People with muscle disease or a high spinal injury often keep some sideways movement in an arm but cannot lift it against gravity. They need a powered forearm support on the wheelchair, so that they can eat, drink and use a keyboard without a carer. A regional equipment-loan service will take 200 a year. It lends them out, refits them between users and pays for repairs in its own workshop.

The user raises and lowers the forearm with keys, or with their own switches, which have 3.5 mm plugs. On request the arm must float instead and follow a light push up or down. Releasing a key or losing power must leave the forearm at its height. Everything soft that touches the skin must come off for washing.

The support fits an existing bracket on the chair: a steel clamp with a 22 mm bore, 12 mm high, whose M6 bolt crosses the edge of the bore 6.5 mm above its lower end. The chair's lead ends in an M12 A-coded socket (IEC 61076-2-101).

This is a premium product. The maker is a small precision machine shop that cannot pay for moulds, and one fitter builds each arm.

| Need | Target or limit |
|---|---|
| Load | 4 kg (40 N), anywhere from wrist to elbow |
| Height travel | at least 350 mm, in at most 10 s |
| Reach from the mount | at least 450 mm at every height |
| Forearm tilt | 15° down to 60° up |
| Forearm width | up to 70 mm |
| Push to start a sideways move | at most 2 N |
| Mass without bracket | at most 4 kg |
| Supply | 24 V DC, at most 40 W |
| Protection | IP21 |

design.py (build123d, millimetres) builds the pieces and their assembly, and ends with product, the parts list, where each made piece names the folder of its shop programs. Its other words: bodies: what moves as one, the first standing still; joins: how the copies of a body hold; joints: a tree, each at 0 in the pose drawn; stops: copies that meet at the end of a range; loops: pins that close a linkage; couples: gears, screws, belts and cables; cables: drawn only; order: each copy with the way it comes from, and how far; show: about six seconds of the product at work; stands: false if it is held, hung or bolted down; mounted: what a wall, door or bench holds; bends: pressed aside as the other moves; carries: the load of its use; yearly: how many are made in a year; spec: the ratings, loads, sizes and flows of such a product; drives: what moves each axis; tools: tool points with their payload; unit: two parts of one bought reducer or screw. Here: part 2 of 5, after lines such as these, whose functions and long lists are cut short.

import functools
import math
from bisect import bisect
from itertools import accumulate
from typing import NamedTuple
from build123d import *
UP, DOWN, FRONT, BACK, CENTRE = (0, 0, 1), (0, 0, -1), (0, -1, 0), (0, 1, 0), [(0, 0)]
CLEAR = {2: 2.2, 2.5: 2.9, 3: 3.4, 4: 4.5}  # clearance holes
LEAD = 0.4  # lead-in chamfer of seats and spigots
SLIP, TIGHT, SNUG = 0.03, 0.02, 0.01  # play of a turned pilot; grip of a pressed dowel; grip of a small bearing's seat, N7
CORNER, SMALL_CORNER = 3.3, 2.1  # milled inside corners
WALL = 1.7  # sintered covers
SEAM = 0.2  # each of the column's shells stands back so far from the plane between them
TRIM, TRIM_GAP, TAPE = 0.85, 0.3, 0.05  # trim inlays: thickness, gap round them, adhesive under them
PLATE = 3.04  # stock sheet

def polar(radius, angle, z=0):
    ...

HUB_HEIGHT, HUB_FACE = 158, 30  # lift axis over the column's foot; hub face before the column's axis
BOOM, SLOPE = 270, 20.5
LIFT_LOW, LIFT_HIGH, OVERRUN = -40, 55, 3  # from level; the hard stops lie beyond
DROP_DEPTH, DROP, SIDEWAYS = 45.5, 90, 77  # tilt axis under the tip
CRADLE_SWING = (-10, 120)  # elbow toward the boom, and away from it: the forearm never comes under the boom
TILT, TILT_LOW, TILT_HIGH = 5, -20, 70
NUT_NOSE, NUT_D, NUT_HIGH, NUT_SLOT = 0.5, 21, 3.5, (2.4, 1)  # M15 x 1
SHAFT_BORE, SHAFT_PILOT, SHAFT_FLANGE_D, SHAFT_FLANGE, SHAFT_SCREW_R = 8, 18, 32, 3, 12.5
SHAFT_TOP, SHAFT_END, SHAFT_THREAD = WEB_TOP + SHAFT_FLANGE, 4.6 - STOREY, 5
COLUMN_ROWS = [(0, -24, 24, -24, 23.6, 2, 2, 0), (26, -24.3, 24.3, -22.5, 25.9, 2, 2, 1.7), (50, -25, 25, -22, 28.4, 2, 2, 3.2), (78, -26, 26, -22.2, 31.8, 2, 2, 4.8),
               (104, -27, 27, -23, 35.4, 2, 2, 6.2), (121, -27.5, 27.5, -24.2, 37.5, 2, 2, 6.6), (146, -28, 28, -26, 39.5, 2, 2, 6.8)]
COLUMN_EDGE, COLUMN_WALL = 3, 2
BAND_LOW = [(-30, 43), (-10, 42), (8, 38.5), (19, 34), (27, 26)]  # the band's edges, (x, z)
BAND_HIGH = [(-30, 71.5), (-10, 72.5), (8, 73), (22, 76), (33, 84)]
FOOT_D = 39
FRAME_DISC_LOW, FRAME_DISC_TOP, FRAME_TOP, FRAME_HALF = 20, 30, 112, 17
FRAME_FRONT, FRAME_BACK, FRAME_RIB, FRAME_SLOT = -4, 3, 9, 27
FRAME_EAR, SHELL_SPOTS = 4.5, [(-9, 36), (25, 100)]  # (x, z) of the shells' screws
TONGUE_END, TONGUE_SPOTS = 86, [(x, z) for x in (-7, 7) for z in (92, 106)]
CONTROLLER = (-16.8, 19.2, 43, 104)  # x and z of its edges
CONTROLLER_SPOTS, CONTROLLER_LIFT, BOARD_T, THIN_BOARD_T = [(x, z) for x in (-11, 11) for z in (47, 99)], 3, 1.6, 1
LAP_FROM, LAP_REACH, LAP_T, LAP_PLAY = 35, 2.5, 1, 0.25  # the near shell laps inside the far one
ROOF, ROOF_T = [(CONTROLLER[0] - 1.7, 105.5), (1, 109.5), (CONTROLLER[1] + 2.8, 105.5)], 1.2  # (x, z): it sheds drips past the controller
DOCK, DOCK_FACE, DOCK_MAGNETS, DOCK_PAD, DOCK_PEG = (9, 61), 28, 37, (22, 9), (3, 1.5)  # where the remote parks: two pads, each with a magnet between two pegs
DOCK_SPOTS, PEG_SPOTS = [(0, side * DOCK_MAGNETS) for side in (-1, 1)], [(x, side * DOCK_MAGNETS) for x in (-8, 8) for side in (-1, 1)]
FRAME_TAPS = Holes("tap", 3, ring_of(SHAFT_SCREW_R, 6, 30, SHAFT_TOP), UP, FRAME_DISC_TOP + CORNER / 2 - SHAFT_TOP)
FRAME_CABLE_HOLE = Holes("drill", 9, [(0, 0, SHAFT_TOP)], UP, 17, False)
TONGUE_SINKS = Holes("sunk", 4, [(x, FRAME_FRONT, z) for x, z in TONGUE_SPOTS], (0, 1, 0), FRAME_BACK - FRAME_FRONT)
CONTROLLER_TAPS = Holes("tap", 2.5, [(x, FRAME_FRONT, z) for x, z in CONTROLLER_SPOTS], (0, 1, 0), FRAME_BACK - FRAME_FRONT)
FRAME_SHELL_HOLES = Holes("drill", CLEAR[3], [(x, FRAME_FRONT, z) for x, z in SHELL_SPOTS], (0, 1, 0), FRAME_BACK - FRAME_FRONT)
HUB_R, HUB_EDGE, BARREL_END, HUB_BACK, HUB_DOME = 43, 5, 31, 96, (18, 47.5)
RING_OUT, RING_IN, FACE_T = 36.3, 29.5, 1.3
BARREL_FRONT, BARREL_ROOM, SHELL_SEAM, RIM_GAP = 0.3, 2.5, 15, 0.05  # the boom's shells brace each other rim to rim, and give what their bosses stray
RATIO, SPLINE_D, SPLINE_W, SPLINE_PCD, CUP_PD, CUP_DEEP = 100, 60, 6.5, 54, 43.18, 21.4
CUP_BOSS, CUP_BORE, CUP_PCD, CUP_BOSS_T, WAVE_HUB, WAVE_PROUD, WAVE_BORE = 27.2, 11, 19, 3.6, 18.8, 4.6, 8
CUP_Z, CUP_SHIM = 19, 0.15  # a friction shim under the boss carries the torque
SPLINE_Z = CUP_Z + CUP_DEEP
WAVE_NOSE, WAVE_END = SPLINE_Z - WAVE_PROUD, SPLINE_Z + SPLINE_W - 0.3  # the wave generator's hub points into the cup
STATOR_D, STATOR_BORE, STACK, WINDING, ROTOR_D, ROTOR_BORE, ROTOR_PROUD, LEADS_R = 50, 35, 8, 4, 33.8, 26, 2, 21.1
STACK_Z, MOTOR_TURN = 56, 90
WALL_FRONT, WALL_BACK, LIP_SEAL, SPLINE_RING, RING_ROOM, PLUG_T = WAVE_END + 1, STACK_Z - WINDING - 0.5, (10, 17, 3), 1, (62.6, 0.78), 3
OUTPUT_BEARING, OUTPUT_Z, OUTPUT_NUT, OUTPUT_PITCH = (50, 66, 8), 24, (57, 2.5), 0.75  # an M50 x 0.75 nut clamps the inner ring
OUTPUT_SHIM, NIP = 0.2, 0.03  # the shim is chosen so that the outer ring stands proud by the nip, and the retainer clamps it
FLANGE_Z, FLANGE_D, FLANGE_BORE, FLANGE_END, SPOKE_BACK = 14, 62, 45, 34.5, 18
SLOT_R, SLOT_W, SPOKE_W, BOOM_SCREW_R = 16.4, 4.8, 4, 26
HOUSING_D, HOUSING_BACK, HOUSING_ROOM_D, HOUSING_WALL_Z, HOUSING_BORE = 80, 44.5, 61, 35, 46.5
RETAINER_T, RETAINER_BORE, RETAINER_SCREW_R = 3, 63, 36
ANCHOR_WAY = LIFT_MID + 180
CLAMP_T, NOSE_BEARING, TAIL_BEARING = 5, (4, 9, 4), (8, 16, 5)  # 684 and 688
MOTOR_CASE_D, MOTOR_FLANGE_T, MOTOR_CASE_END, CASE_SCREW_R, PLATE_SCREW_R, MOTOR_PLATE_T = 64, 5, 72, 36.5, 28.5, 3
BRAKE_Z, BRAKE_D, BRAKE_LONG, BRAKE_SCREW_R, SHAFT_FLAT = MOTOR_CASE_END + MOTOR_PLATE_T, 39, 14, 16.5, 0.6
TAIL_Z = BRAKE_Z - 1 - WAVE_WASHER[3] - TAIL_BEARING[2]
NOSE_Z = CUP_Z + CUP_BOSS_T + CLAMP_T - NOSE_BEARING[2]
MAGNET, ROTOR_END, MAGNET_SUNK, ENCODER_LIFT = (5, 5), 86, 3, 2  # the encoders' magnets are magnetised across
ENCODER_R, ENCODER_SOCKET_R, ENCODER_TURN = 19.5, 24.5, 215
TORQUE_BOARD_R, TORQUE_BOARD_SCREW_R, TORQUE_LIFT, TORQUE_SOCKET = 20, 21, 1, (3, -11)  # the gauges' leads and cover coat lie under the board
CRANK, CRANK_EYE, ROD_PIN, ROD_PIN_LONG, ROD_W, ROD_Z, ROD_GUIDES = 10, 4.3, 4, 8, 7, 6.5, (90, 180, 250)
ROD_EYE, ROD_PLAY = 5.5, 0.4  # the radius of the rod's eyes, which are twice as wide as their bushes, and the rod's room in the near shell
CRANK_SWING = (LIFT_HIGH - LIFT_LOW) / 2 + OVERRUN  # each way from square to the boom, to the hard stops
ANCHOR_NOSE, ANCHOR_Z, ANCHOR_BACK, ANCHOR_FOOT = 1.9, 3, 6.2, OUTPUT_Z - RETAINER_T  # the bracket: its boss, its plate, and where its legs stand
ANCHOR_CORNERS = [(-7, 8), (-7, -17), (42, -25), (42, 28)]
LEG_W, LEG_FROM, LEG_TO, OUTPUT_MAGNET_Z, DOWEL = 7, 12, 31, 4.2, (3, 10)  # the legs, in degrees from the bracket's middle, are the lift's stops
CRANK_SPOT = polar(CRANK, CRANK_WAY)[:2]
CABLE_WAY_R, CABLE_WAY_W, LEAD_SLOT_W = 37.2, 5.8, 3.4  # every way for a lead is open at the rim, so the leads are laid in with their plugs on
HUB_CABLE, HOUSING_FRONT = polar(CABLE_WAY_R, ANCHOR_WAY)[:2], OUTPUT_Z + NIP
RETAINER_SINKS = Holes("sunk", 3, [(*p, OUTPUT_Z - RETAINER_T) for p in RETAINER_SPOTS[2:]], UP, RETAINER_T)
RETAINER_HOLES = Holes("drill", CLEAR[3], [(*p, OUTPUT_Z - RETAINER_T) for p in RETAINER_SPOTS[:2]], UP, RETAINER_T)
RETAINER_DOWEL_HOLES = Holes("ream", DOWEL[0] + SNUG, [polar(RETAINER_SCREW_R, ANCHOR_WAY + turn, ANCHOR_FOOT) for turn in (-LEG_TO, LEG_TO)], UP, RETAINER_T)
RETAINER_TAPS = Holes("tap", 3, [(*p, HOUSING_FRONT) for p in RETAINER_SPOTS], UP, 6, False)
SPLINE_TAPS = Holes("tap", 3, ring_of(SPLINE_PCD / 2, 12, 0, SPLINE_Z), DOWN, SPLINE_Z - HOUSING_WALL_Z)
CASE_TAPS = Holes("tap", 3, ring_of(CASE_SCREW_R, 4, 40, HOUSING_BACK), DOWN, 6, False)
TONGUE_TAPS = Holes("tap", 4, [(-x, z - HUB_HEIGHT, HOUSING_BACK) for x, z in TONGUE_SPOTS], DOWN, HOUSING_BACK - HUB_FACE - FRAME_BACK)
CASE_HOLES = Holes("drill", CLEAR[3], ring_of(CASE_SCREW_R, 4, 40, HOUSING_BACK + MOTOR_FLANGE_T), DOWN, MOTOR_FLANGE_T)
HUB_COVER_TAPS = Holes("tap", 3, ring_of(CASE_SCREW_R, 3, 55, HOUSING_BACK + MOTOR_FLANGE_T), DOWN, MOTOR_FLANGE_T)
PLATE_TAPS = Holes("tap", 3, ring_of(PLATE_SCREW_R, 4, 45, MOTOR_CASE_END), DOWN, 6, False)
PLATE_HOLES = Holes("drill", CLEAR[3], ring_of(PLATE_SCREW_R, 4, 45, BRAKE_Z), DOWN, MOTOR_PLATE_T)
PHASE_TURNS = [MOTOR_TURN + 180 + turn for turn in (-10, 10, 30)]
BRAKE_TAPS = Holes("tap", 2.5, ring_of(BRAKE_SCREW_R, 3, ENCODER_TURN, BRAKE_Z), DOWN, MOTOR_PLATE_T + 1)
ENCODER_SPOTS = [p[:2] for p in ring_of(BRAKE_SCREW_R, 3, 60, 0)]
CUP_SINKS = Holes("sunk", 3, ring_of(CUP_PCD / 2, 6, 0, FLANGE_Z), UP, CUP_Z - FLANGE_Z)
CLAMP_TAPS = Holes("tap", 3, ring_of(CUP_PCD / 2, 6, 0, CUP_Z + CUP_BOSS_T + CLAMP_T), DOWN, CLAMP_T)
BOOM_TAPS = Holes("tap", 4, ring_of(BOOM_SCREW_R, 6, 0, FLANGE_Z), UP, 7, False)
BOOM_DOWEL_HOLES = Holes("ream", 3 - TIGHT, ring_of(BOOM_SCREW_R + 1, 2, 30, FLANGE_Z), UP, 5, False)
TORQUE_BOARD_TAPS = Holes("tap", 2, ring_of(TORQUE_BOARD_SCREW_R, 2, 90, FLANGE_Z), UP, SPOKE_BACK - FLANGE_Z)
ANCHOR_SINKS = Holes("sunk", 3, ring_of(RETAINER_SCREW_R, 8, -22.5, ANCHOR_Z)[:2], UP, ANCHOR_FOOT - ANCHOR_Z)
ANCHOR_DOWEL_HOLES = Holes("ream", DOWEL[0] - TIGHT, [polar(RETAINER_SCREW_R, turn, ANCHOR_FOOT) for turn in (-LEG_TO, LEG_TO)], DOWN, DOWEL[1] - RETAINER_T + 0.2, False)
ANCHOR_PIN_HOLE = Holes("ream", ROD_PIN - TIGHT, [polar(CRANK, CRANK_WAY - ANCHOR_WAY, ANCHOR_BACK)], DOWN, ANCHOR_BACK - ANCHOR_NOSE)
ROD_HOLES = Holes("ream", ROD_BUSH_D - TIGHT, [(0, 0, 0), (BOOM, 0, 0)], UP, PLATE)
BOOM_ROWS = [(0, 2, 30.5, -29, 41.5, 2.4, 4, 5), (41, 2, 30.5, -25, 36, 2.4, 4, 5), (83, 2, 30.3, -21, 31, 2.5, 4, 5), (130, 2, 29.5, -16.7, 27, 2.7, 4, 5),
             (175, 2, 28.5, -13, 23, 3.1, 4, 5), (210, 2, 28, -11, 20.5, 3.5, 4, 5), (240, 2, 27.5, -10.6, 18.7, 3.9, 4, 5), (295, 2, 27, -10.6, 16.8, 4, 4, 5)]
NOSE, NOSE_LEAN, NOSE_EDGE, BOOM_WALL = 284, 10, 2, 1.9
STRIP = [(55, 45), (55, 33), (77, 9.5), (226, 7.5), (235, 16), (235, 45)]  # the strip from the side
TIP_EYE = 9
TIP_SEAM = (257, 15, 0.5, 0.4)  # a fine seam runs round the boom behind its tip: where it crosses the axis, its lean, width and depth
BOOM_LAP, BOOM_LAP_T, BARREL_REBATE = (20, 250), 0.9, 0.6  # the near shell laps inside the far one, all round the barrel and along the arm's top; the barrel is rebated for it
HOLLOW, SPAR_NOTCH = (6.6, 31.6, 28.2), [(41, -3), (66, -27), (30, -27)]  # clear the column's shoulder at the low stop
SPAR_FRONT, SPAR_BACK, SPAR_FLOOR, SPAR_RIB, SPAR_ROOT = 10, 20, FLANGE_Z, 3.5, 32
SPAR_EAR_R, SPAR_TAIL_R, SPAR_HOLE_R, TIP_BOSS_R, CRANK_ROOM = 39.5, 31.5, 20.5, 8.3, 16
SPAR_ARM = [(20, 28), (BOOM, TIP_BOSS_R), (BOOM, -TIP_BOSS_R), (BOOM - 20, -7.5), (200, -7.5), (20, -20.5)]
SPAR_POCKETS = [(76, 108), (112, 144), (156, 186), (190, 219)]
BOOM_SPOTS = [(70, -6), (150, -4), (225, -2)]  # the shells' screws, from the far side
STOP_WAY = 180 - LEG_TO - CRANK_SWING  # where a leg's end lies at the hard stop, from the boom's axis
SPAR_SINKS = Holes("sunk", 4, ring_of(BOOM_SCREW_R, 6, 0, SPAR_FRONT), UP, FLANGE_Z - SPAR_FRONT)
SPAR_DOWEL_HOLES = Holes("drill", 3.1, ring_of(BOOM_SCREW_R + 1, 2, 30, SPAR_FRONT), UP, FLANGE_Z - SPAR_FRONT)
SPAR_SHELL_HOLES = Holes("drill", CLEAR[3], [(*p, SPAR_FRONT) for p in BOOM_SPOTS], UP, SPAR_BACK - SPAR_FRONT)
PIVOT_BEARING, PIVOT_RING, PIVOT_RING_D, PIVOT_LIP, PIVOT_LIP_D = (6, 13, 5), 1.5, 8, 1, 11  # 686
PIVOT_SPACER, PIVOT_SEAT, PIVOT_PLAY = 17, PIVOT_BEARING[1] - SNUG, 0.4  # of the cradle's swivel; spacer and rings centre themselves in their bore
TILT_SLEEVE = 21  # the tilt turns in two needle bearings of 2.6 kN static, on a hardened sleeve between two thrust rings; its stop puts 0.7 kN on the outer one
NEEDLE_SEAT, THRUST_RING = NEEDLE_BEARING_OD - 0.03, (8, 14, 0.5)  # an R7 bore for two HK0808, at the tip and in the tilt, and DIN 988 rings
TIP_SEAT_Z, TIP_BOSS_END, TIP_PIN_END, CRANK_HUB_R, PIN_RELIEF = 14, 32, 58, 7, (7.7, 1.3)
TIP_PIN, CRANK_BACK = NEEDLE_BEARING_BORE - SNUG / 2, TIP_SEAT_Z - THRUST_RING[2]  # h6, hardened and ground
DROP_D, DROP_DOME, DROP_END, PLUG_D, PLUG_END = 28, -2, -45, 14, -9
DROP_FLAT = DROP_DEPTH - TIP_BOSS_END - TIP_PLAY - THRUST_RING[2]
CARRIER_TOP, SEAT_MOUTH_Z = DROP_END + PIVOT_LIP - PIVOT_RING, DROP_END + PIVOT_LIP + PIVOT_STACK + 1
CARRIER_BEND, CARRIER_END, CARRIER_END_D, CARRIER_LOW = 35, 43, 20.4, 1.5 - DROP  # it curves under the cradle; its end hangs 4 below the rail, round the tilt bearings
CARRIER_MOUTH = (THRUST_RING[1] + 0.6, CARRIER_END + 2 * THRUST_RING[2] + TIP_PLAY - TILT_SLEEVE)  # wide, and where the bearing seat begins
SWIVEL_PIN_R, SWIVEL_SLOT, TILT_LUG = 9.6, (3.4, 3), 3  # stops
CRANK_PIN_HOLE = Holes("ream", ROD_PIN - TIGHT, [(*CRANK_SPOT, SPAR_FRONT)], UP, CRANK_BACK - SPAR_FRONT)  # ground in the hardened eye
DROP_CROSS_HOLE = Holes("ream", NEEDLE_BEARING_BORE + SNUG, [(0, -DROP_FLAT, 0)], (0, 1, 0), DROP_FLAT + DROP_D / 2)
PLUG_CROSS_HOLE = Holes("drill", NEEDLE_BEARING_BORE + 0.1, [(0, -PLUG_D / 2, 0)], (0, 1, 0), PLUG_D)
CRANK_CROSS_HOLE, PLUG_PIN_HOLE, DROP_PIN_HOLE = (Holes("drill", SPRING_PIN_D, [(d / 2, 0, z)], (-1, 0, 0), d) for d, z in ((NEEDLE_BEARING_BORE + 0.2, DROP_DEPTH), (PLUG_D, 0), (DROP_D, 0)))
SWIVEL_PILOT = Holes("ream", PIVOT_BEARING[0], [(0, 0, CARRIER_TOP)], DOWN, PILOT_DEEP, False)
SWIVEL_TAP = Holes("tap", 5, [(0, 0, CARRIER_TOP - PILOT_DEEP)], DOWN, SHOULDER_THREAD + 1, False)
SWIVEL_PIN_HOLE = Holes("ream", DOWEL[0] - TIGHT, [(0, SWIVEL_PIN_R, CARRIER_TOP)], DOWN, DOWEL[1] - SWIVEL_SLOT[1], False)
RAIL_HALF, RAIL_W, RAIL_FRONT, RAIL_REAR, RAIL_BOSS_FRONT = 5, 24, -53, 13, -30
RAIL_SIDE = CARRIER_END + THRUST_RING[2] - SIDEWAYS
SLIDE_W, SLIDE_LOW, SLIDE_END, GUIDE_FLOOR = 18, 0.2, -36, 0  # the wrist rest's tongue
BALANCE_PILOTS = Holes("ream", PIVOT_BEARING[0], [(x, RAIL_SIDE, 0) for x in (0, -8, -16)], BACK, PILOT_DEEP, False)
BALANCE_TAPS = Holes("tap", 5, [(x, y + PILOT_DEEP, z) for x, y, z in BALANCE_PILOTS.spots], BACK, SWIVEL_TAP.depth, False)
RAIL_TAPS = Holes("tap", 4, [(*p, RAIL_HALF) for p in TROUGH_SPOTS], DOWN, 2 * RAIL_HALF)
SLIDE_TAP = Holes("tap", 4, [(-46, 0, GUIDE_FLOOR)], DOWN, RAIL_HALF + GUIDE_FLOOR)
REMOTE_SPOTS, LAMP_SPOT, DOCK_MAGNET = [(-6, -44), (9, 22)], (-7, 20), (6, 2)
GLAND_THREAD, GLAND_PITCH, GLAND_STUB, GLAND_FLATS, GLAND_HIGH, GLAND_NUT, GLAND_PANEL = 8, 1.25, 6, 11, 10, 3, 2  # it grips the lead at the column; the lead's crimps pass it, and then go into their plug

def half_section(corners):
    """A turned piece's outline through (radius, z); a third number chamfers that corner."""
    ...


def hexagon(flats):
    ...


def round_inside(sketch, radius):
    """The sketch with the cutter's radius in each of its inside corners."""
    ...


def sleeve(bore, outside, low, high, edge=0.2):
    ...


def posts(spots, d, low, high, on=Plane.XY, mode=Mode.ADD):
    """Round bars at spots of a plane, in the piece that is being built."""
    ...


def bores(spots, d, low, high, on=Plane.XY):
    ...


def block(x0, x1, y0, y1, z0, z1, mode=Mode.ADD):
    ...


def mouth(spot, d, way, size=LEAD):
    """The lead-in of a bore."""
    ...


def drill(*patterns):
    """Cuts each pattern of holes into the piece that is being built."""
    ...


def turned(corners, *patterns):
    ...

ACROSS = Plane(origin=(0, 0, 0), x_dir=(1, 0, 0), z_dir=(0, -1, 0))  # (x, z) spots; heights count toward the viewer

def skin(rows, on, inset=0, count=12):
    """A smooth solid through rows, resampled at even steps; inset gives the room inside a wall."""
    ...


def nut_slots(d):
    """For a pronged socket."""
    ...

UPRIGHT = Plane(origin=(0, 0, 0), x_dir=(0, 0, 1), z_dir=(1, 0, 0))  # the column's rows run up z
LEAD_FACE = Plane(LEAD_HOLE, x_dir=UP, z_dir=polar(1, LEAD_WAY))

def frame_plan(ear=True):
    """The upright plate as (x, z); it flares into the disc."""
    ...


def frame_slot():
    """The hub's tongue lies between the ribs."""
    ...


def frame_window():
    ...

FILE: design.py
def make_column_frame():
    with BuildPart() as frame:
        extrude(ACROSS.offset(-FRAME_FRONT) * frame_plan(), amount=FRAME_BACK - FRAME_FRONT, dir=BACK)
        extrude(ACROSS.offset(-FRAME_BACK) * frame_plan(ear=False), amount=FRAME_RIB - FRAME_BACK, dir=BACK)
        extrude(ACROSS.offset(-FRAME_BACK) * frame_slot(), amount=FRAME_RIB, dir=BACK, mode=Mode.SUBTRACT)
        extrude(ACROSS * frame_window(), amount=FRAME_RIB, both=True, mode=Mode.SUBTRACT)
        posts(CENTRE, FOOT_D, FRAME_DISC_LOW, FRAME_DISC_TOP)
        add(make_tube(FOOT_D, 2 * FOOT_D, FRAME_DISC_LOW, FRAME_DISC_TOP + CORNER), mode=Mode.SUBTRACT)
        bores(CENTRE, SHAFT_FLANGE_D, FRAME_DISC_LOW, SHAFT_TOP)
        mouth((0, 0, FRAME_DISC_LOW), SHAFT_FLANGE_D, UP)
        drill(FRAME_TAPS, FRAME_CABLE_HOLE, TONGUE_SINKS, CONTROLLER_TAPS, FRAME_SHELL_HOLES)
    return frame.part


@functools.cache
def column_skin(inset=0):
    body = skin(COLUMN_ROWS, UPRIGHT, inset, 8)
    return body if inset else body.fillet(COLUMN_EDGE, body.faces().sort_by(Axis.Z)[0].edges())


def band_zone(play=0):
    with BuildSketch(ACROSS) as zone:
        with BuildLine():
            low = Spline(*[(x, z - play) for x, z in BAND_LOW])
            high = Spline(*[(x, z + play) for x, z in BAND_HIGH])
            Line(low @ 0, high @ 0)
            Polyline(low @ 1, (HUB_R, BAND_LOW[-1][1]), (HUB_R, BAND_HIGH[-1][1]), high @ 1)
        make_face()
    return Solid.extrude(zone.sketch.face().moved(Pos(0, -HUB_R, 0)), (0, 2 * HUB_R, 0))


@functools.cache
def column_room():
    with BuildPart() as room:
        add(column_skin(COLUMN_WALL))
        block(-HUB_R, HUB_R, -HUB_R, HUB_R, -1, COLUMN_EDGE + 1, Mode.SUBTRACT)
        posts(CENTRE, FOOT_D + 0.4, -1, FRAME_DISC_TOP + 1)
    return room.part


def column_half(side):
    """The near (-1) or far (1) wall of the column, with the saddle for the hub and the bed of the band."""
    with BuildPart() as half:
        add(column_skin())
        add(column_room(), mode=Mode.SUBTRACT)
        add(band_zone(TRIM_GAP) - column_skin(TRIM + TAPE), mode=Mode.SUBTRACT)
        block(-2 * HUB_R, 2 * HUB_R, side * SEAM, -side * HUB_R, -1, HUB_HEIGHT, Mode.SUBTRACT)
        bores([(0, HUB_HEIGHT)], 2 * HUB_R + 1.4, -HUB_R, HUB_R, ACROSS)
    return half.part


def column_bosses(side, start):
    with BuildPart() as bosses:
        posts(SHELL_SPOTS, 8, -start, -side * HUB_R, ACROSS)
        add(column_skin(COLUMN_WALL * 0.6), mode=Mode.INTERSECT)
    return bosses.part


def column_lap():
    """A lip on the near shell, behind the seam."""
    with BuildPart() as lap:
        add(column_skin(COLUMN_WALL + LAP_PLAY))
        block(-HUB_R, HUB_R, -SEAM, LAP_REACH, LAP_FROM, HUB_HEIGHT, Mode.INTERSECT)
        with BuildPart():
            add(column_skin(COLUMN_WALL * 0.6))
            block(-HUB_R, HUB_R, -LAP_REACH, -SEAM, LAP_FROM, HUB_HEIGHT, Mode.INTERSECT)
        add(column_skin(COLUMN_WALL + LAP_PLAY + LAP_T), mode=Mode.SUBTRACT)
        bores([(0, HUB_HEIGHT)], 2 * HUB_R + 3, -HUB_R, HUB_R, ACROSS)
    return lap.part


def column_roof():
    with BuildPart() as roof:
        with BuildSketch(ACROSS.offset(0.3 - FRAME_FRONT)):
            Polygon(*ROOF, *[(x, z + ROOF_T) for x, z in ROOF[::-1]], align=None)
        extrude(amount=HUB_R, dir=FRONT)
        add(column_skin(COLUMN_WALL * 0.6), mode=Mode.INTERSECT)
    return roof.part


def make_near_column_shell():
    with BuildPart() as shell:
        add(column_half(-1))
        add(column_lap())
        add(column_roof())
        add(column_bosses(-1, FRAME_FRONT))
        bores(SHELL_SPOTS, 4, -FRAME_FRONT, 7 - FRAME_FRONT, ACROSS)  # for M3 heat-set inserts
    return shell.part


def make_far_column_shell():
    docks, pegs = ([(DOCK[0] + x, DOCK[1] + z) for x, z in spots] for spots in (DOCK_SPOTS, PEG_SPOTS))
    with BuildPart() as pads:  # the remote parks on two magnets, and four pegs keep it from sliding
        with BuildSketch(ACROSS):
            with Locations(*docks):
                SlotOverall(*DOCK_PAD)
        extrude(amount=-DOCK_FACE)
        posts(pegs, DOCK_PEG[0], -DOCK_FACE, -DOCK_FACE - DOCK_PEG[1], ACROSS)
        add(column_skin(COLUMN_WALL * 0.6), mode=Mode.SUBTRACT)
    with BuildPart() as shell:
        add(column_half(1))
        add(column_bosses(1, FRAME_BACK))
        add(pads.part)
        bores(docks, DOCK_MAGNET[0] + 0.2, -DOCK_FACE, DOCK_MAGNET[1] - DOCK_FACE, ACROSS)
        bores(SHELL_SPOTS, CLEAR[3], 0, -HUB_R, ACROSS)
        bores(SHELL_SPOTS, 6, -FRAME_BACK - 5, -HUB_R, ACROSS)
        posts(CENTRE, GLAND_FLATS + 4.6, -GLAND_PANEL - GLAND_NUT, 0, LEAD_FACE)  # a boss for the lead's gland, with a pocket that holds its nut
        extrude(LEAD_FACE.offset(-GLAND_PANEL) * hexagon(GLAND_FLATS + 0.4), amount=-GLAND_STUB, mode=Mode.SUBTRACT)
        bores(CENTRE, GLAND_THREAD + 0.3, -GLAND_STUB, 0, LEAD_FACE)
    return shell.part


def band_half(side):
    with BuildPart() as band:
        add(column_skin())
        add(band_zone(), mode=Mode.INTERSECT)
        add(column_skin(TRIM), mode=Mode.SUBTRACT)
        block(-2 * HUB_R, 2 * HUB_R, side * SEAM, -side * HUB_R, 0, HUB_HEIGHT, Mode.SUBTRACT)
    return band.part


def make_near_column_band():
    return band_half(-1)


def make_far_column_band():
    return band_half(1)


def make_controller_board():
    x0, x1, z0, z1 = CONTROLLER
    with BuildPart() as board:
        with BuildSketch():
            with Locations(((x0 + x1) / 2, (z0 + z1) / 2)):
                RectangleRounded(x1 - x0, z1 - z0, 3)
        extrude(amount=BOARD_T)
        bores(CONTROLLER_SPOTS, 2.7, 0, BOARD_T)
    return board.part


# ================================================================ lift drive
OUTPUT_END = OUTPUT_Z + OUTPUT_BEARING[2]
OUTPUT_SEAT_END = OUTPUT_END + OUTPUT_SHIM
CLAMP_Z = CUP_Z + CUP_BOSS_T
CASE_STEP, HEAD_ROOM_D = SPLINE_Z + SPLINE_W + 3.4, 6  # over and round the heads of the circular spline's screws
WAVE_CLIP_D, WAVE_CLIP_W = 7.6, 0.9  # DIN 471, 8 x 0.8
WAVE_SCREW_Z, ROTOR_FRONT = WAVE_NOSE + WAVE_PROUD / 2, STACK_Z - ROTOR_PROUD
ROTOR_TOP = STACK_Z + STACK + ROTOR_PROUD
NOSE_JOURNAL, TAIL_JOURNAL = NOSE_BEARING[0] + SNUG / 2, TAIL_BEARING[0] + SNUG / 2  # k5
ROTOR_FLATS = [(WAVE_SCREW_Z - 2, WAVE_SCREW_Z + 2.2), (BRAKE_Z, ROTOR_END + 1)]  # for a set screw, and for the brake's hub
FLANGE_SECTION = [(CUP_BORE / 2, FLANGE_Z, 0.2), (FLANGE_D / 2, FLANGE_Z, LEAD), (FLANGE_D / 2, OUTPUT_Z - 0.5), (27.3, OUTPUT_Z - 0.5), (27.3, OUTPUT_Z), (OUTPUT_BEARING[0] / 2, OUTPUT_Z),
                  (OUTPUT_BEARING[0] / 2, FLANGE_END, LEAD), (FLANGE_BORE / 2, FLANGE_END, 0.3), (FLANGE_BORE / 2, CUP_Z - CUP_SHIM), (CUP_BORE / 2, CUP_Z - CUP_SHIM, LEAD)]
RETAINER_SECTION = sleeve(RETAINER_BORE, HOUSING_D, OUTPUT_Z - RETAINER_T, OUTPUT_Z)
OUTPUT_NUT_SECTION = [(OUTPUT_BEARING[0] / 2, 0), (27.3, 0), (27.3, NUT_NOSE), (OUTPUT_NUT[0] / 2, NUT_NOSE), (OUTPUT_NUT[0] / 2, OUTPUT_NUT[1], 0.3), (OUTPUT_BEARING[0] / 2, OUTPUT_NUT[1])]
NOSE_RELIEF = (7.4, NOSE_Z - 1)  # under the nose bearing's inner ring: diameter and floor
CLAMP_SECTION = [(0, CUP_Z - 3), ((CUP_BORE - SLIP) / 2, CUP_Z - 3, LEAD), ((CUP_BORE - SLIP) / 2, CLAMP_Z), (CUP_BOSS / 2, CLAMP_Z, LEAD), (CUP_BOSS / 2, CLAMP_Z + CLAMP_T, LEAD),
                 ((NOSE_BEARING[1] + SNUG) / 2, CLAMP_Z + CLAMP_T, 0.3), ((NOSE_BEARING[1] + SNUG) / 2, NOSE_Z), (NOSE_RELIEF[0] / 2, NOSE_Z), (NOSE_RELIEF[0] / 2, NOSE_RELIEF[1]), (0, NOSE_RELIEF[1])]
ROTOR_SECTION = [(0, NOSE_Z), (NOSE_JOURNAL / 2, NOSE_Z, 0.3), (NOSE_JOURNAL / 2, NOSE_Z + NOSE_BEARING[2]), (2.7, NOSE_Z + NOSE_BEARING[2]), (2.7, NOSE_Z + NOSE_BEARING[2] + 1),
                 ((WAVE_BORE - 0.01) / 2, NOSE_Z + NOSE_BEARING[2] + 1, LEAD), ((WAVE_BORE - 0.01) / 2, WAVE_END), (LIP_SEAL[0] / 2, WAVE_END, LEAD), (LIP_SEAL[0] / 2, ROTOR_FRONT),
                 ((ROTOR_BORE - SLIP) / 2, ROTOR_FRONT, LEAD), ((ROTOR_BORE - SLIP) / 2, ROTOR_TOP),
                 (14, ROTOR_TOP), (14, ROTOR_TOP + 1.2, 0.2), (5.2, ROTOR_TOP + 1.2), (5.2, TAIL_Z), (TAIL_JOURNAL / 2, TAIL_Z), (TAIL_JOURNAL / 2, ROTOR_END, 0.3),
                 (MAGNET[0] / 2 + 0.05, ROTOR_END), (MAGNET[0] / 2 + 0.05, ROTOR_END - MAGNET_SUNK), (0, ROTOR_END - MAGNET_SUNK)]
SEAL_SEAT, SEAL_FLOOR, SEAL_LIP_D = LIP_SEAL[1] - 2 * TIGHT, WALL_FRONT + LIP_SEAL[2], 13
CASE_SECTION = [(SPLINE_D / 2 + 0.01, HOUSING_BACK + RING_ROOM[1]), (RING_ROOM[0] / 2, HOUSING_BACK + RING_ROOM[1]), (RING_ROOM[0] / 2, HOUSING_BACK), (HOUSING_D / 2, HOUSING_BACK, 0.3),
                (HOUSING_D / 2, HOUSING_BACK + MOTOR_FLANGE_T, 0.3), (MOTOR_CASE_D / 2, HOUSING_BACK + MOTOR_FLANGE_T), (MOTOR_CASE_D / 2, MOTOR_CASE_END, 0.3), (STATOR_D / 2 + 0.025, MOTOR_CASE_END, LEAD),
                (STATOR_D / 2 + 0.025, STACK_Z), (24.2, STACK_Z), (24.2, WALL_BACK), (SEAL_LIP_D / 2, WALL_BACK), (SEAL_LIP_D / 2, SEAL_FLOOR), (SEAL_SEAT / 2, SEAL_FLOOR), (SEAL_SEAT / 2, WALL_FRONT, LEAD),
                (SPLINE_D / 2 + 0.01, WALL_FRONT)]
MOTOR_PLATE_SECTION = [((TAIL_BEARING[1] + SNUG) / 2, TAIL_Z, LEAD), (10.5, TAIL_Z, 0.3), (10.5, MOTOR_CASE_END - 1), (STATOR_D / 2 + 0.01, MOTOR_CASE_END - 1, 0.3), (STATOR_D / 2 + 0.01, MOTOR_CASE_END),
                       (MOTOR_CASE_D / 2, MOTOR_CASE_END), (MOTOR_CASE_D / 2, BRAKE_Z, 0.3), (6.8, BRAKE_Z), (6.8, BRAKE_Z - 1), ((TAIL_BEARING[1] + SNUG) / 2, BRAKE_Z - 1)]


def rim_slot(radius, angle, wide):
    """A way for a lead, open to the rim."""
    with BuildSketch() as slot:
        SlotCenterPoint(polar((radius + HUB_R + wide) / 2, angle)[:2], polar(radius, angle)[:2], wide)
    return slot.sketch


def cable_way():
    return rim_slot(CABLE_WAY_R, ANCHOR_WAY, CABLE_WAY_W)


def lead_slots():
    return [rim_slot(LEADS_R, turn, LEAD_SLOT_W) for turn in (*PHASE_TURNS, MOTOR_TURN)]


def housing_plan():
    with BuildSketch() as plan:
        Circle(HOUSING_D / 2)
        with Locations((0, TONGUE_END - HUB_HEIGHT)):
            Rectangle(FRAME_SLOT - 0.1, HUB_HEIGHT - TONGUE_END, align=(Align.CENTER, Align.MIN))
        fillet(plan.vertices().filter_by_position(Axis.Y, -HUB_HEIGHT, -1), CORNER)
    return plan.sketch

def make_hub_housing():
    with BuildPart() as housing:
        extrude(Pos(0, 0, HOUSING_BACK) * housing_plan(), amount=HOUSING_BACK - HUB_FACE - FRAME_BACK, dir=DOWN)
        posts(CENTRE, HOUSING_D, HOUSING_FRONT, HOUSING_BACK)
        bores(CENTRE, OUTPUT_BEARING[1], OUTPUT_Z, OUTPUT_SEAT_END)
        mouth((0, 0, HOUSING_FRONT), OUTPUT_BEARING[1], UP)
        bores(CENTRE, HOUSING_ROOM_D, OUTPUT_Z, HOUSING_WALL_Z)
        bores(CENTRE, HOUSING_BORE, OUTPUT_Z, HOUSING_BACK)
        bores(CENTRE, SPLINE_D + 0.02, SPLINE_Z, HOUSING_BACK)  # 60 H7, the circular spline's pilot
        mouth((0, 0, HOUSING_BACK), SPLINE_D + 0.02, DOWN)
        extrude(cable_way(), amount=HUB_BACK, dir=UP, mode=Mode.SUBTRACT)
        drill(RETAINER_TAPS, SPLINE_TAPS, CASE_TAPS, TONGUE_TAPS)
    return housing.part


def make_bearing_retainer():
    with BuildPart() as retainer:
        revolve(half_section(RETAINER_SECTION), axis=Axis.Z)
        extrude(cable_way(), amount=HUB_BACK, dir=UP, mode=Mode.SUBTRACT)
        drill(RETAINER_SINKS, RETAINER_HOLES, RETAINER_DOWEL_HOLES)
    return retainer.part


def make_output_nut():
    with BuildPart() as nut:
        revolve(half_section(OUTPUT_NUT_SECTION), axis=Axis.Z)
        extrude(nut_slots(OUTPUT_NUT[0]), amount=OUTPUT_NUT[1], dir=UP, mode=Mode.SUBTRACT)
    return nut.part


def flange_slot(more=0):
    """Between two spokes, about the y axis."""
    half_gap = math.degrees(math.asin((SPOKE_W + SLOT_W) / 2 / SLOT_R))
    with BuildSketch() as slot:
        SlotArc(Edge.make_circle(SLOT_R, start_angle=45 + half_gap, end_angle=135 - half_gap), SLOT_W + more)
    return slot.sketch


def flange_slots():
    """Four slots leave the gauged spokes."""
    with BuildSketch() as slots:
        with PolarLocations(0, 4):
            add(flange_slot())
    return slots.sketch


def slot_plug_plan():
    """Soft, and 0.4 wider than its slot: it keeps the grease from the gauges and takes no torque from them."""
    return flange_slot(0.4)


def make_slot_plug():
    with BuildPart() as plug:
        extrude(slot_plug_plan(), amount=PLUG_T, dir=UP)
    return plug.part


def make_torque_flange():
    with BuildPart() as flange:
        revolve(half_section(FLANGE_SECTION), axis=Axis.Z)
        add(make_tube(CUP_BOSS, FLANGE_BORE, SPOKE_BACK, CUP_Z), mode=Mode.SUBTRACT)  # room for the cup's diaphragm
        extrude(Pos(0, 0, FLANGE_Z) * flange_slots(), amount=SPOKE_BACK - FLANGE_Z, dir=UP, mode=Mode.SUBTRACT)
        drill(CUP_SINKS, BOOM_TAPS, BOOM_DOWEL_HOLES, TORQUE_BOARD_TAPS)
    return flange.part


def make_cup_clamp():
    return turned(CLAMP_SECTION, CLAMP_TAPS)


def make_rotor_shaft():
    with BuildPart() as shaft:
        revolve(half_section(ROTOR_SECTION), axis=Axis.Z)
        with BuildSketch(Plane.XY.offset(WAVE_NOSE)):
            Circle(WAVE_BORE)
            Circle(WAVE_CLIP_D / 2, mode=Mode.SUBTRACT)
        extrude(amount=-WAVE_CLIP_W, mode=Mode.SUBTRACT)
        for low, high in ROTOR_FLATS:
            block(WAVE_BORE / 2 - SHAFT_FLAT, WAVE_BORE, -WAVE_BORE, WAVE_BORE, low, high, Mode.SUBTRACT)
    return shaft.part


def make_motor_housing():
    with BuildPart() as housing:
        revolve(half_section(CASE_SECTION), axis=Axis.Z)
        bores([p[:2] for p in SPLINE_TAPS.spots], HEAD_ROOM_D, WALL_FRONT, CASE_STEP)
        extrude(cable_way(), amount=HUB_BACK, dir=UP, mode=Mode.SUBTRACT)
        drill(CASE_HOLES, HUB_COVER_TAPS, PLATE_TAPS)
    return housing.part


def make_motor_plate():
    with BuildPart() as plate:
        revolve(half_section(MOTOR_PLATE_SECTION), axis=Axis.Z)
        for slot in lead_slots():
            extrude(slot, amount=HUB_BACK, dir=UP, mode=Mode.SUBTRACT)
        drill(PLATE_HOLES, BRAKE_TAPS)
    return plate.part


def make_encoder_board():
    with BuildPart() as board:
        with BuildSketch() as plan:
            Circle(ENCODER_R)
            Rectangle(ENCODER_SOCKET_R + 4, 12, align=(Align.MIN, Align.CENTER))
            fillet(plan.vertices().filter_by_position(Axis.X, 1, HUB_R), 1.5)
        extrude(amount=THIN_BOARD_T)
        bores(ENCODER_SPOTS, CLEAR[2], 0, THIN_BOARD_T)
    return board.part


def make_torque_board():
    ears = [(0, -TORQUE_BOARD_SCREW_R), (0, TORQUE_BOARD_SCREW_R)]
    with BuildPart() as board:
        with BuildSketch() as plan:
            Circle(TORQUE_BOARD_R)
            SlotCenterToCenter(2 * TORQUE_BOARD_SCREW_R, 5.6, rotation=90)
            fillet([v for v in plan.vertices() if abs(math.hypot(v.X, v.Y) - TORQUE_BOARD_R) < 0.01 and abs(v.Y) > 1], 0.6)
        extrude(amount=THIN_BOARD_T)
        bores(ears, CLEAR[2], 0, THIN_BOARD_T)
    return board.part


def dome(inset, start):
    """The hub's rear, from a depth to its back."""
    across, deep = HUB_DOME
    with BuildSketch(Plane.XZ) as half:
        with BuildLine():
            curve = EllipticalCenterArc((HUB_R - across, HUB_BACK - deep), across - inset, deep - inset, start_angle=0, arc_size=90)
            Polyline(curve @ 1, (0, HUB_BACK - inset), (0, start), (HUB_R - inset, start), curve @ 0)
        make_face()
    return half.sketch


def make_hub_cover():
    spots, seat = [p[:2] for p in HUB_COVER_TAPS.spots], HOUSING_BACK + MOTOR_FLANGE_T
    with BuildPart() as bosses:
        posts(spots, 8.4, seat, HUB_BACK)
        revolve(dome(WALL / 2, BARREL_END), axis=Axis.Z, mode=Mode.INTERSECT)
    with BuildPart() as cover:
        revolve(dome(0, BARREL_END + 0.8), axis=Axis.Z)
        revolve(dome(WALL, BARREL_END), axis=Axis.Z, mode=Mode.SUBTRACT)
        revolve(half_section([(40.5, BARREL_END - 1.4), (41.6, BARREL_END - 1.4), (41.6, BARREL_END + 2.5), (40.5, BARREL_END + 1.5)]), axis=Axis.Z)  # the lip runs inside the barrel
        add(bosses.part)
        bores(spots, CLEAR[3], seat, HUB_BACK)
        bores(spots, 6, seat + 4, HUB_BACK)
        block(-16.5, 16.5, -HUB_R - 1, -30, BARREL_END - 2, HOUSING_BACK + 1, Mode.SUBTRACT)  # the tongue and the leads go down into the column
        block(-17, 4, -HUB_R - 1, -36, BARREL_END, 55.5, Mode.SUBTRACT)
    return cover.part


# ================================================================ boom
ALONG = Plane(origin=(0, 0, 0), x_dir=(1, 0, 0), z_dir=(0, 1, 0))  # the boom's rows: across is -z, so they are mirrored into it


@functools.cache
def boom_skin(inset=0):
    rows = [(x, -z1, -z0, *rest) for x, z0, z1, *rest in BOOM_ROWS]
    nose = Plane((NOSE - inset, 0, 0), z_dir=polar(1, 180 - NOSE_LEAN))
    body = skin(rows, ALONG, inset).split(nose)
    return body if inset else body.fillet(NOSE_EDGE, body.faces().filter_by(GeomType.PLANE).sort_by(Axis.X)[-1].edges())


def barrel(r, front, back, edge):
    with BuildSketch(Plane.XZ.rotated((0, 0, 180))) as half:
        with Locations((0, front)):
            Rectangle(r, back - front, align=Align.MIN)
        fillet(half.vertices().group_by(Axis.Y)[0].sort_by(Axis.X)[-1], edge)
    return half.sketch


def strip_zone(play=0):
    with BuildSketch() as zone:
        Polygon(*STRIP, align=None)
        fillet(zone.vertices().filter_by_position(Axis.Y, 0, 20), 9)
        if play:
            offset(amount=play)
    return Solid.extrude(zone.face(), (0, 0, 2 * BARREL_END))


def hollow(more=0):
    """The column's shoulder as the boom meets it at the low stop."""
    middle, long, wide = HOLLOW
    with BuildPart() as shoulder:
        with BuildSketch(Plane.XZ.rotated((0, 0, OVERRUN - LIFT_LOW))):
            with Locations((-middle, HUB_FACE)):
                Ellipse(long + more, wide + more)
        extrude(amount=2 * HUB_R)
    return shoulder.part


def tip_seam():
    x, lean, wide, deep = TIP_SEAM
    with BuildPart() as groove:
        with Locations(Pos(x, 0, 0) * Rot(0, 0, -lean)):
            Box(wide, 2 * HUB_R, 2 * HUB_R)
        add(boom_skin(deep), mode=Mode.SUBTRACT)
    return groove.part


@functools.cache
def boom_wall():
    """Both shells as one: the tapered arm runs into the barrel that turns with it."""
    with BuildPart() as wall:
        add(boom_skin() - hollow())
        revolve(barrel(HUB_R, BARREL_FRONT, BARREL_END, HUB_EDGE), axis=Axis.Z)
        add(boom_skin(BOOM_WALL) - hollow(WALL), mode=Mode.SUBTRACT)
        revolve(barrel(HUB_R - WALL, BARREL_ROOM, BARREL_END, 1.5), axis=Axis.Z, mode=Mode.SUBTRACT)
        add(strip_zone(TRIM_GAP) - boom_skin(TRIM + TAPE), mode=Mode.SUBTRACT)
        add(tip_seam(), mode=Mode.SUBTRACT)
    return wall.part


def boom_room(inset):
    """The inside of arm and barrel, so far from the wall."""
    with BuildPart() as room:
        add(boom_skin(BOOM_WALL + inset))
        posts(CENTRE, 2 * (HUB_R - WALL + BARREL_REBATE - inset), 0, BARREL_END)
    return room.part


def boom_lap():
    """A lip on the near shell, behind the seam: it keeps drips off the torque board."""
    seam, (under, end) = SHELL_SEAM - RIM_GAP, BOOM_LAP
    with BuildPart() as lap:
        add(boom_room(LAP_PLAY))
        block(-HUB_R, end, -HUB_R, HUB_R, seam, seam + LAP_REACH, Mode.INTERSECT)
        with BuildPart():
            add(boom_room(-0.5))
            block(-HUB_R, end, -HUB_R, HUB_R, seam - LAP_REACH, seam, Mode.INTERSECT)
        add(boom_room(LAP_PLAY + BOOM_LAP_T), mode=Mode.SUBTRACT)
        block(under, BOOM, 0, -HUB_R, 0, BARREL_END, Mode.SUBTRACT)
    return lap.part


def boom_bosses(low, high):
    with BuildPart() as bosses:
        posts(BOOM_SPOTS, 8.4, low, high)
        add(boom_skin(BOOM_WALL * 0.6), mode=Mode.INTERSECT)
    return bosses.part


def eye_relief():
    """Inside the near shell's tip: the rod's eye swings in it from stop to stop. It is open to the seam, so the shell slides on"""
    with BuildPart() as relief:
        with BuildSketch(Plane((BOOM, 0, ROD_Z - ROD_PLAY))):
            SlotArc(Edge.make_circle(CRANK, start_angle=90 - CRANK_SWING, end_angle=90 + CRANK_SWING), 2 * (ROD_EYE + ROD_PLAY))
        extrude(amount=SHELL_SEAM)
        fillet(relief.edges().group_by(Axis.Z)[0], ROD_PLAY)
    return relief.part


def make_near_boom_shell():
    with BuildPart() as guides:  # they keep the levelling rod from buckling away from the spar
        for x in ROD_GUIDES:
            block(x - 1, x + 1, 0, CRANK_R, 0, ROD_Z - ROD_PLAY)
        add(boom_skin(BOOM_WALL * 0.6), mode=Mode.INTERSECT)
    with BuildPart() as shell:
        add(boom_wall())
        split(bisect_by=Plane.XY.offset(SHELL_SEAM - RIM_GAP), keep=Keep.BOTTOM)
        add(boom_lap())
        add(boom_bosses(0, SPAR_FRONT))
        add(guides.part)
        add(eye_relief(), mode=Mode.SUBTRACT)
        bores(BOOM_SPOTS, 4, SPAR_FRONT - 5, SPAR_FRONT)  # for M3 heat-set inserts
        bores(CENTRE, 2 * (RING_OUT + TRIM_GAP), 0, FACE_T + TAPE)  # bed of the ring and the disc
        bores(CENTRE, 2 * RING_IN - 8, 0, BARREL_ROOM)
        bores([(BOOM, 0)], TIP_EYE, 0, ROD_Z)
    return shell.part


def make_far_boom_shell():
    with BuildPart() as shell:
        add(boom_wall())
        split(bisect_by=Plane.XY.offset(SHELL_SEAM + RIM_GAP), keep=Keep.TOP)
        bores(CENTRE, 2 * (HUB_R - WALL + BARREL_REBATE), SHELL_SEAM, SHELL_SEAM + LAP_REACH + LAP_PLAY)
        add(boom_bosses(SPAR_BACK, BARREL_END))
        bores(BOOM_SPOTS, CLEAR[3], SPAR_BACK, BARREL_END)
        bores(BOOM_SPOTS, 6, SPAR_BACK + 2, BARREL_END)
        bores(CENTRE, 2 * HUB_R - 1.8, BARREL_END - 2, BARREL_END)  # for the fixed cover's lip
        bores([(BOOM, 0)], 2 * TIP_BOSS_R + 0.6, SHELL_SEAM, BARREL_END)
    return shell.part


def make_boom_strip():
    with BuildPart() as strip:
        add(boom_skin())
        add(strip_zone(), mode=Mode.INTERSECT)
        add(boom_skin(TRIM), mode=Mode.SUBTRACT)
    return strip.part


def make_hub_ring():
    with BuildPart() as ring:
        posts(CENTRE, 2 * RING_OUT, -0.4, FACE_T)
        bores(CENTRE, 2 * RING_IN, -1, FACE_T)
        fillet(ring.edges().group_by(Axis.Z)[0], 0.7)
    return ring.part


def make_hub_disc():
    with BuildPart() as disc:
        posts(CENTRE, 2 * (RING_IN - TRIM_GAP), 0, FACE_T)
        chamfer(disc.edges().group_by(Axis.Z)[0], 0.3)
    return disc.part


def stop_face(side):
    """On an ear of the spar: x runs out along the face that meets the bracket's leg, y toward that leg for side 1 and away from it for side -1."""
    return Rot(0, 0, side * STOP_WAY) * Pos(0, -side * LEG_W / 2)


def spar_arm(inset=0):
    with BuildSketch() as arm:
        Polygon(*SPAR_ARM[::-1], align=None)
        if inset:
            offset(amount=-inset, kind=Kind.INTERSECTION)
    return arm.sketch


def spar_plan():
    """The root disc with its two ears, and the arm with its notch and the boss at its tip."""
    with BuildSketch() as plan:
        Circle(SPAR_EAR_R)
        for side in (1, -1):  # the bracket's legs sweep the rear
            with Locations(stop_face(side) * Pos(0, side * HUB_R / 2)):
                Rectangle(HUB_R, HUB_R, align=(Align.MIN, Align.CENTER), mode=Mode.SUBTRACT)
        with Locations((-20, 0)):
            Rectangle(HUB_R, 2 * HUB_R, align=(Align.MAX, Align.CENTER), mode=Mode.SUBTRACT)
        Circle(SPAR_TAIL_R)
        add(spar_arm())
        Polygon(*SPAR_NOTCH[::-1], align=None, mode=Mode.SUBTRACT)
        with Locations((BOOM, 0)):
            Circle(TIP_BOSS_R)
    return round_inside(plan.sketch, SMALL_CORNER)


def spar_root():
    """Where the spar is thinned to lie on the torque flange."""
    with BuildSketch() as root:
        with Locations((SPAR_ROOT, 0)):
            Rectangle(2 * HUB_R, 2 * HUB_R, align=(Align.MAX, Align.CENTER))
    return root.sketch


def spar_pockets():
    with BuildSketch() as pockets:
        for a, b in SPAR_POCKETS:
            with Locations(((a + b) / 2, 0)):
                Rectangle(b - a, 2 * HUB_R)
        add(spar_arm(SPAR_RIB), mode=Mode.INTERSECT)
        fillet(pockets.vertices(), CORNER)
    return pockets.sketch


def spar_hole():
    """The torque board lies in the root."""
    with BuildSketch() as hole:
        Circle(SPAR_HOLE_R)
        SlotCenterToCenter(2 * TORQUE_BOARD_SCREW_R, 7.4, rotation=90)
    return hole.sketch


def make_boom_spar():
    tip = [(BOOM, 0)]
    with BuildPart() as spar:
        extrude(Pos(0, 0, SPAR_FRONT) * spar_plan(), amount=SPAR_BACK - SPAR_FRONT, dir=UP)
        for pocket in (spar_root(), spar_pockets()):
            extrude(Pos(0, 0, SPAR_FLOOR) * pocket, amount=SPAR_BACK - SPAR_FLOOR, dir=UP, mode=Mode.SUBTRACT)
        extrude(Pos(0, 0, SPAR_FRONT) * spar_hole(), amount=SPAR_FLOOR - SPAR_FRONT, dir=UP, mode=Mode.SUBTRACT)
        posts(tip, 2 * TIP_BOSS_R, SPAR_BACK, TIP_BOSS_END)
        bores(tip, 2 * CRANK_ROOM, SPAR_FRONT, TIP_SEAT_Z)
        bores(tip, NEEDLE_SEAT, TIP_SEAT_Z, TIP_BOSS_END)
        mouth((BOOM, 0, TIP_SEAT_Z), NEEDLE_SEAT, UP, 0.2)
        drill(SPAR_SINKS, SPAR_DOWEL_HOLES, SPAR_SHELL_HOLES)
    return spar.part


def anchor_leg(start, end):
    with BuildSketch() as leg:
        SlotArc(Edge.make_circle(RETAINER_SCREW_R, start_angle=start, end_angle=end), LEG_W)
    return leg.sketch


def anchor_boss():
    """Round the magnet and the rod's pin."""
    with BuildSketch() as boss:
        SlotCenterPoint(Vector(ANCHOR_PIN_HOLE.spots[0][:2]) / 2, (0, 0), 12)
    return boss.sketch


def anchor_plan():
    with BuildSketch() as plan:
        Polygon(*ANCHOR_CORNERS, align=None)
        Circle(RETAINER_SCREW_R + LEG_W / 2 + 0.7, mode=Mode.INTERSECT)
        fillet(plan.vertices(), 4)
    return plan.sketch


ANCHOR_LEGS = [(-LEG_TO, -LEG_FROM), (LEG_FROM, LEG_TO)]  # the torque cable passes between them


def make_anchor_bracket():
    with BuildPart() as bracket:
        extrude(Pos(0, 0, ANCHOR_Z) * anchor_plan(), amount=ANCHOR_BACK - ANCHOR_Z, dir=UP)
        extrude(Pos(0, 0, ANCHOR_NOSE) * anchor_boss(), amount=ANCHOR_BACK - ANCHOR_NOSE, dir=UP)
        for leg in ANCHOR_LEGS:
            extrude(Pos(0, 0, ANCHOR_BACK) * anchor_leg(*leg), amount=ANCHOR_FOOT - ANCHOR_BACK, dir=UP)
        bores(CENTRE, MAGNET[0] + 0.1, OUTPUT_MAGNET_Z, ANCHOR_BACK)
        drill(ANCHOR_SINKS, ANCHOR_DOWEL_HOLES, ANCHOR_PIN_HOLE)
    return bracket.part


def rod_plan():
    with BuildSketch() as plan:
        with Locations((0, 0), (BOOM, 0)):
            Circle(ROD_EYE)
        Rectangle(BOOM, ROD_W, align=(Align.MIN, Align.CENTER))
        fillet([v for v in plan.vertices() if abs(v.Y) > 1], 5)
    return plan.sketch


def make_levelling_rod():
    with BuildPart() as rod:
        extrude(rod_plan(), amount=PLATE, dir=UP)
        drill(ROD_HOLES)
    return rod.part


# ================================================================ tip, drop link and carrier
CRANK_R = CRANK + CRANK_EYE
PIVOT_BORE, SPACER_D, SPACER_NOSE = PIVOT_BEARING[0] + 0.1, PIVOT_BEARING[1] - PIVOT_PLAY, 0.5  # the noses bear on the inner rings only
PIVOT_RING_SECTION = [(PIVOT_BORE / 2, 0, 0.1), ((PIVOT_LIP_D - PIVOT_PLAY) / 2, 0), ((PIVOT_LIP_D - PIVOT_PLAY) / 2, PIVOT_RING - SPACER_NOSE, 0.1), (PIVOT_RING_D / 2, PIVOT_RING - SPACER_NOSE),
                      (PIVOT_RING_D / 2, PIVOT_RING), (PIVOT_BORE / 2, PIVOT_RING, 0.1)]


def crank_section(pin):
    """The turned blank: nose, disc and pin."""
    return [(0, ROD_Z - 3), (2.5, ROD_Z - 3, 0.3), (2.5, SPAR_FRONT, 0.6), (CRANK_R + 0.3, SPAR_FRONT), (CRANK_R + 0.3, CRANK_BACK), (pin / 2, CRANK_BACK), (pin / 2, TIP_PIN_END, LEAD + (pin - TIP_PIN) / 2), (0, TIP_PIN_END)]


def crank_plan():
    with BuildSketch() as plan:
        Circle(CRANK_HUB_R)
        with Locations(CRANK_SPOT):
            Circle(CRANK_EYE)
        make_hull()
    return plan.sketch


def make_tip_crank():
    with BuildPart() as crank:
        revolve(half_section(crank_section(TIP_PIN)), axis=Axis.Z)
        extrude(crank_plan(), amount=TIP_PIN_END, dir=UP, mode=Mode.INTERSECT)
        add(make_tube(PIN_RELIEF[0], TIP_PIN + 1, CRANK_BACK, CRANK_BACK + PIN_RELIEF[1]), mode=Mode.SUBTRACT)  # run-out for the grinding wheel
        drill(CRANK_PIN_HOLE, CRANK_CROSS_HOLE)
    return crank.part


PIVOT_SPACER_SECTION = [(PIVOT_BORE / 2, 0, 0.1), (PIVOT_RING_D / 2, 0), (PIVOT_RING_D / 2, SPACER_NOSE), (SPACER_D / 2, SPACER_NOSE, 0.3), (SPACER_D / 2, PIVOT_SPACER - SPACER_NOSE, 0.3),
                        (PIVOT_RING_D / 2, PIVOT_SPACER - SPACER_NOSE), (PIVOT_RING_D / 2, PIVOT_SPACER), (PIVOT_BORE / 2, PIVOT_SPACER, 0.1)]


def make_pivot_spacer():
    return turned(PIVOT_SPACER_SECTION)


def tilt_spacer_section(outside=TIP_PIN):
    """The needles' inner race; the tilt's screw clamps it to the rail."""
    lead = 0.2 + (outside - TIP_PIN) / 2
    return [(PIVOT_BORE / 2, 0), (outside / 2, 0, lead), (outside / 2, TILT_SLEEVE, lead), (PIVOT_BORE / 2, TILT_SLEEVE)]


def make_tilt_spacer():
    return turned(tilt_spacer_section())


def make_pivot_ring():
    return turned(PIVOT_RING_SECTION)


def domed(corners):
    """A half section whose top is the drop link's ball end."""
    with BuildSketch(Plane.XZ) as half:
        with Locations((0, DROP_DOME)):
            Circle(DROP_D / 2)
            Rectangle(DROP_D, DROP, align=(Align.CENTER, Align.MAX))
        add(Plane.XZ.to_local_coords(half_section(corners)), mode=Mode.INTERSECT)
    return half.sketch


def drop_link_section():
    return domed([(PIVOT_LIP_D / 2, DROP_END), (DROP_D / 2, DROP_END, 0.5), (DROP_D / 2, DROP_D), (PLUG_D / 2, DROP_D), (PLUG_D / 2, SEAT_MOUTH_Z + 0.5), (PIVOT_SEAT / 2, SEAT_MOUTH_Z), (PIVOT_SEAT / 2, DROP_END + PIVOT_LIP), (PIVOT_LIP_D / 2, DROP_END + PIVOT_LIP)])


def plug_section():
    return domed([(0, PLUG_END), ((PLUG_D - SLIP) / 2, PLUG_END, 0.5), ((PLUG_D - SLIP) / 2, DROP_D), (0, DROP_D)])


DROP_FLAT_END = -TIP_BOSS_R - 2
SWIVEL_SLOT_PLAY = math.degrees((SWIVEL_SLOT[0] - DOWEL[0]) / 2 / SWIVEL_PIN_R)

def swivel_slot():
    """The swivel's stop pin runs in it."""
    with BuildSketch() as slot:
        SlotArc(Edge.make_circle(SWIVEL_PIN_R, start_angle=90 + CRADLE_SWING[0] + SWIVEL_SLOT_PLAY, end_angle=90 + CRADLE_SWING[1] - SWIVEL_SLOT_PLAY), SWIVEL_SLOT[0])
    return slot.sketch


def make_drop_link():
    with BuildPart() as link:
        revolve(drop_link_section(), axis=Axis.Z)
        block(-DROP_D, DROP_D, -DROP_D, -DROP_FLAT, DROP_FLAT_END, DROP_D, Mode.SUBTRACT)
        extrude(Pos(0, 0, DROP_END) * swivel_slot(), amount=SWIVEL_SLOT[1], dir=UP, mode=Mode.SUBTRACT)
        drill(DROP_CROSS_HOLE, DROP_PIN_HOLE)
    return link.part


def make_drop_link_plug():
    with BuildPart() as plug:
        revolve(plug_section(), axis=Axis.Z)
        drill(PLUG_CROSS_HOLE, PLUG_PIN_HOLE)
    return plug.part


@functools.cache
def carrier_skin(count=13):
    """Circles along a straight, a quarter bend and a straight."""
    down, bend = CARRIER_TOP - CARRIER_LOW - CARRIER_BEND, math.pi / 2 * CARRIER_BEND
    whole, sections = down + bend + CARRIER_END - CARRIER_BEND, []
    for t in (k / (count - 1) for k in range(count)):
        turn = min(max(t * whole - down, 0), bend) / CARRIER_BEND
        y, z = CARRIER_BEND * (1 - math.cos(turn)) + max(t * whole - down - bend, 0), CARRIER_TOP - min(t * whole, down) - CARRIER_BEND * math.sin(turn)
        d = DROP_D + (CARRIER_END_D - DROP_D) * t * t * (3 - 2 * t)
        sections.append(Wire.make_circle(d / 2, Plane((0, y, z), x_dir=(0, math.cos(turn), math.sin(turn)), z_dir=(0, math.sin(turn), -math.cos(turn)))))
    return Solid.make_loft(sections)


def carrier_mouth():
    """The tilt's screw goes in through a slot under the bend, whose floor is a thrust face."""
    with BuildSketch(ACROSS.offset(-CARRIER_MOUTH[1])) as slot:
        SlotCenterPoint((0, -DROP - 4), (0, -DROP), CARRIER_MOUTH[0])
    return slot.sketch


def tilt_lug():
    """The rail's top meets one flank at each end of the tilt."""
    with BuildSketch() as lug:
        with Locations((0, CARRIER_LOW)):
            Circle(CARRIER_END_D / 2 - 0.2)
        for tilt in (TILT_LOW, TILT_HIGH):
            with Locations(Pos(0, -DROP) * Rot(0, 0, -tilt) * Pos(0, RAIL_HALF)):
                Rectangle(2 * CARRIER_END_D, CARRIER_END_D, align=(Align.CENTER, Align.MIN), mode=Mode.INTERSECT)
        fillet(lug.vertices().sort_by_distance((0, -DROP, 0))[0], 1)  # clears the thrust ring
    return ACROSS.offset(-CARRIER_END) * lug.sketch


def make_carrier():
    with BuildPart() as carrier:
        add(carrier_skin())
        extrude(carrier_mouth(), amount=CARRIER_END, mode=Mode.SUBTRACT)
        bores([(0, -DROP)], NEEDLE_SEAT, 0, -CARRIER_END - 1, ACROSS)
        mouth((0, CARRIER_END, -DROP), NEEDLE_SEAT, FRONT, 0.2)
        extrude(tilt_lug(), amount=TILT_LUG, dir=BACK)
        drill(SWIVEL_PILOT, SWIVEL_TAP, SWIVEL_PIN_HOLE)
    return carrier.part


# ================================================================ cradle
def rail_plan():
    with BuildSketch() as plan:
        Polygon((RAIL_FRONT, -RAIL_W / 2), (RAIL_BOSS_FRONT, -RAIL_W / 2), (RAIL_BOSS_FRONT, RAIL_SIDE), (RAIL_REAR, RAIL_SIDE), (RAIL_REAR, RAIL_W / 2), (RAIL_FRONT, RAIL_W / 2), align=None)
        fillet(plan.vertices(), CORNER)
    return plan.sketch


def rail_guide():
    """The wrist rest slides in it."""
    with BuildSketch() as guide:
        with Locations((SLIDE_END + 4, 0)):
            RectangleRounded(RAIL_W + 4, SLIDE_W + 0.6, CORNER, align=(Align.MAX, Align.CENTER))
    return guide.sketch


def make_cradle_rail():
    with BuildPart() as rail:
        extrude(rail_plan(), amount=RAIL_HALF, both=True)
        extrude(Pos(0, 0, RAIL_HALF) * rail_guide(), amount=RAIL_HALF - GUIDE_FLOOR, dir=DOWN, mode=Mode.SUBTRACT)
        drill(BALANCE_PILOTS, BALANCE_TAPS, RAIL_TAPS, SLIDE_TAP)
    return rail.part
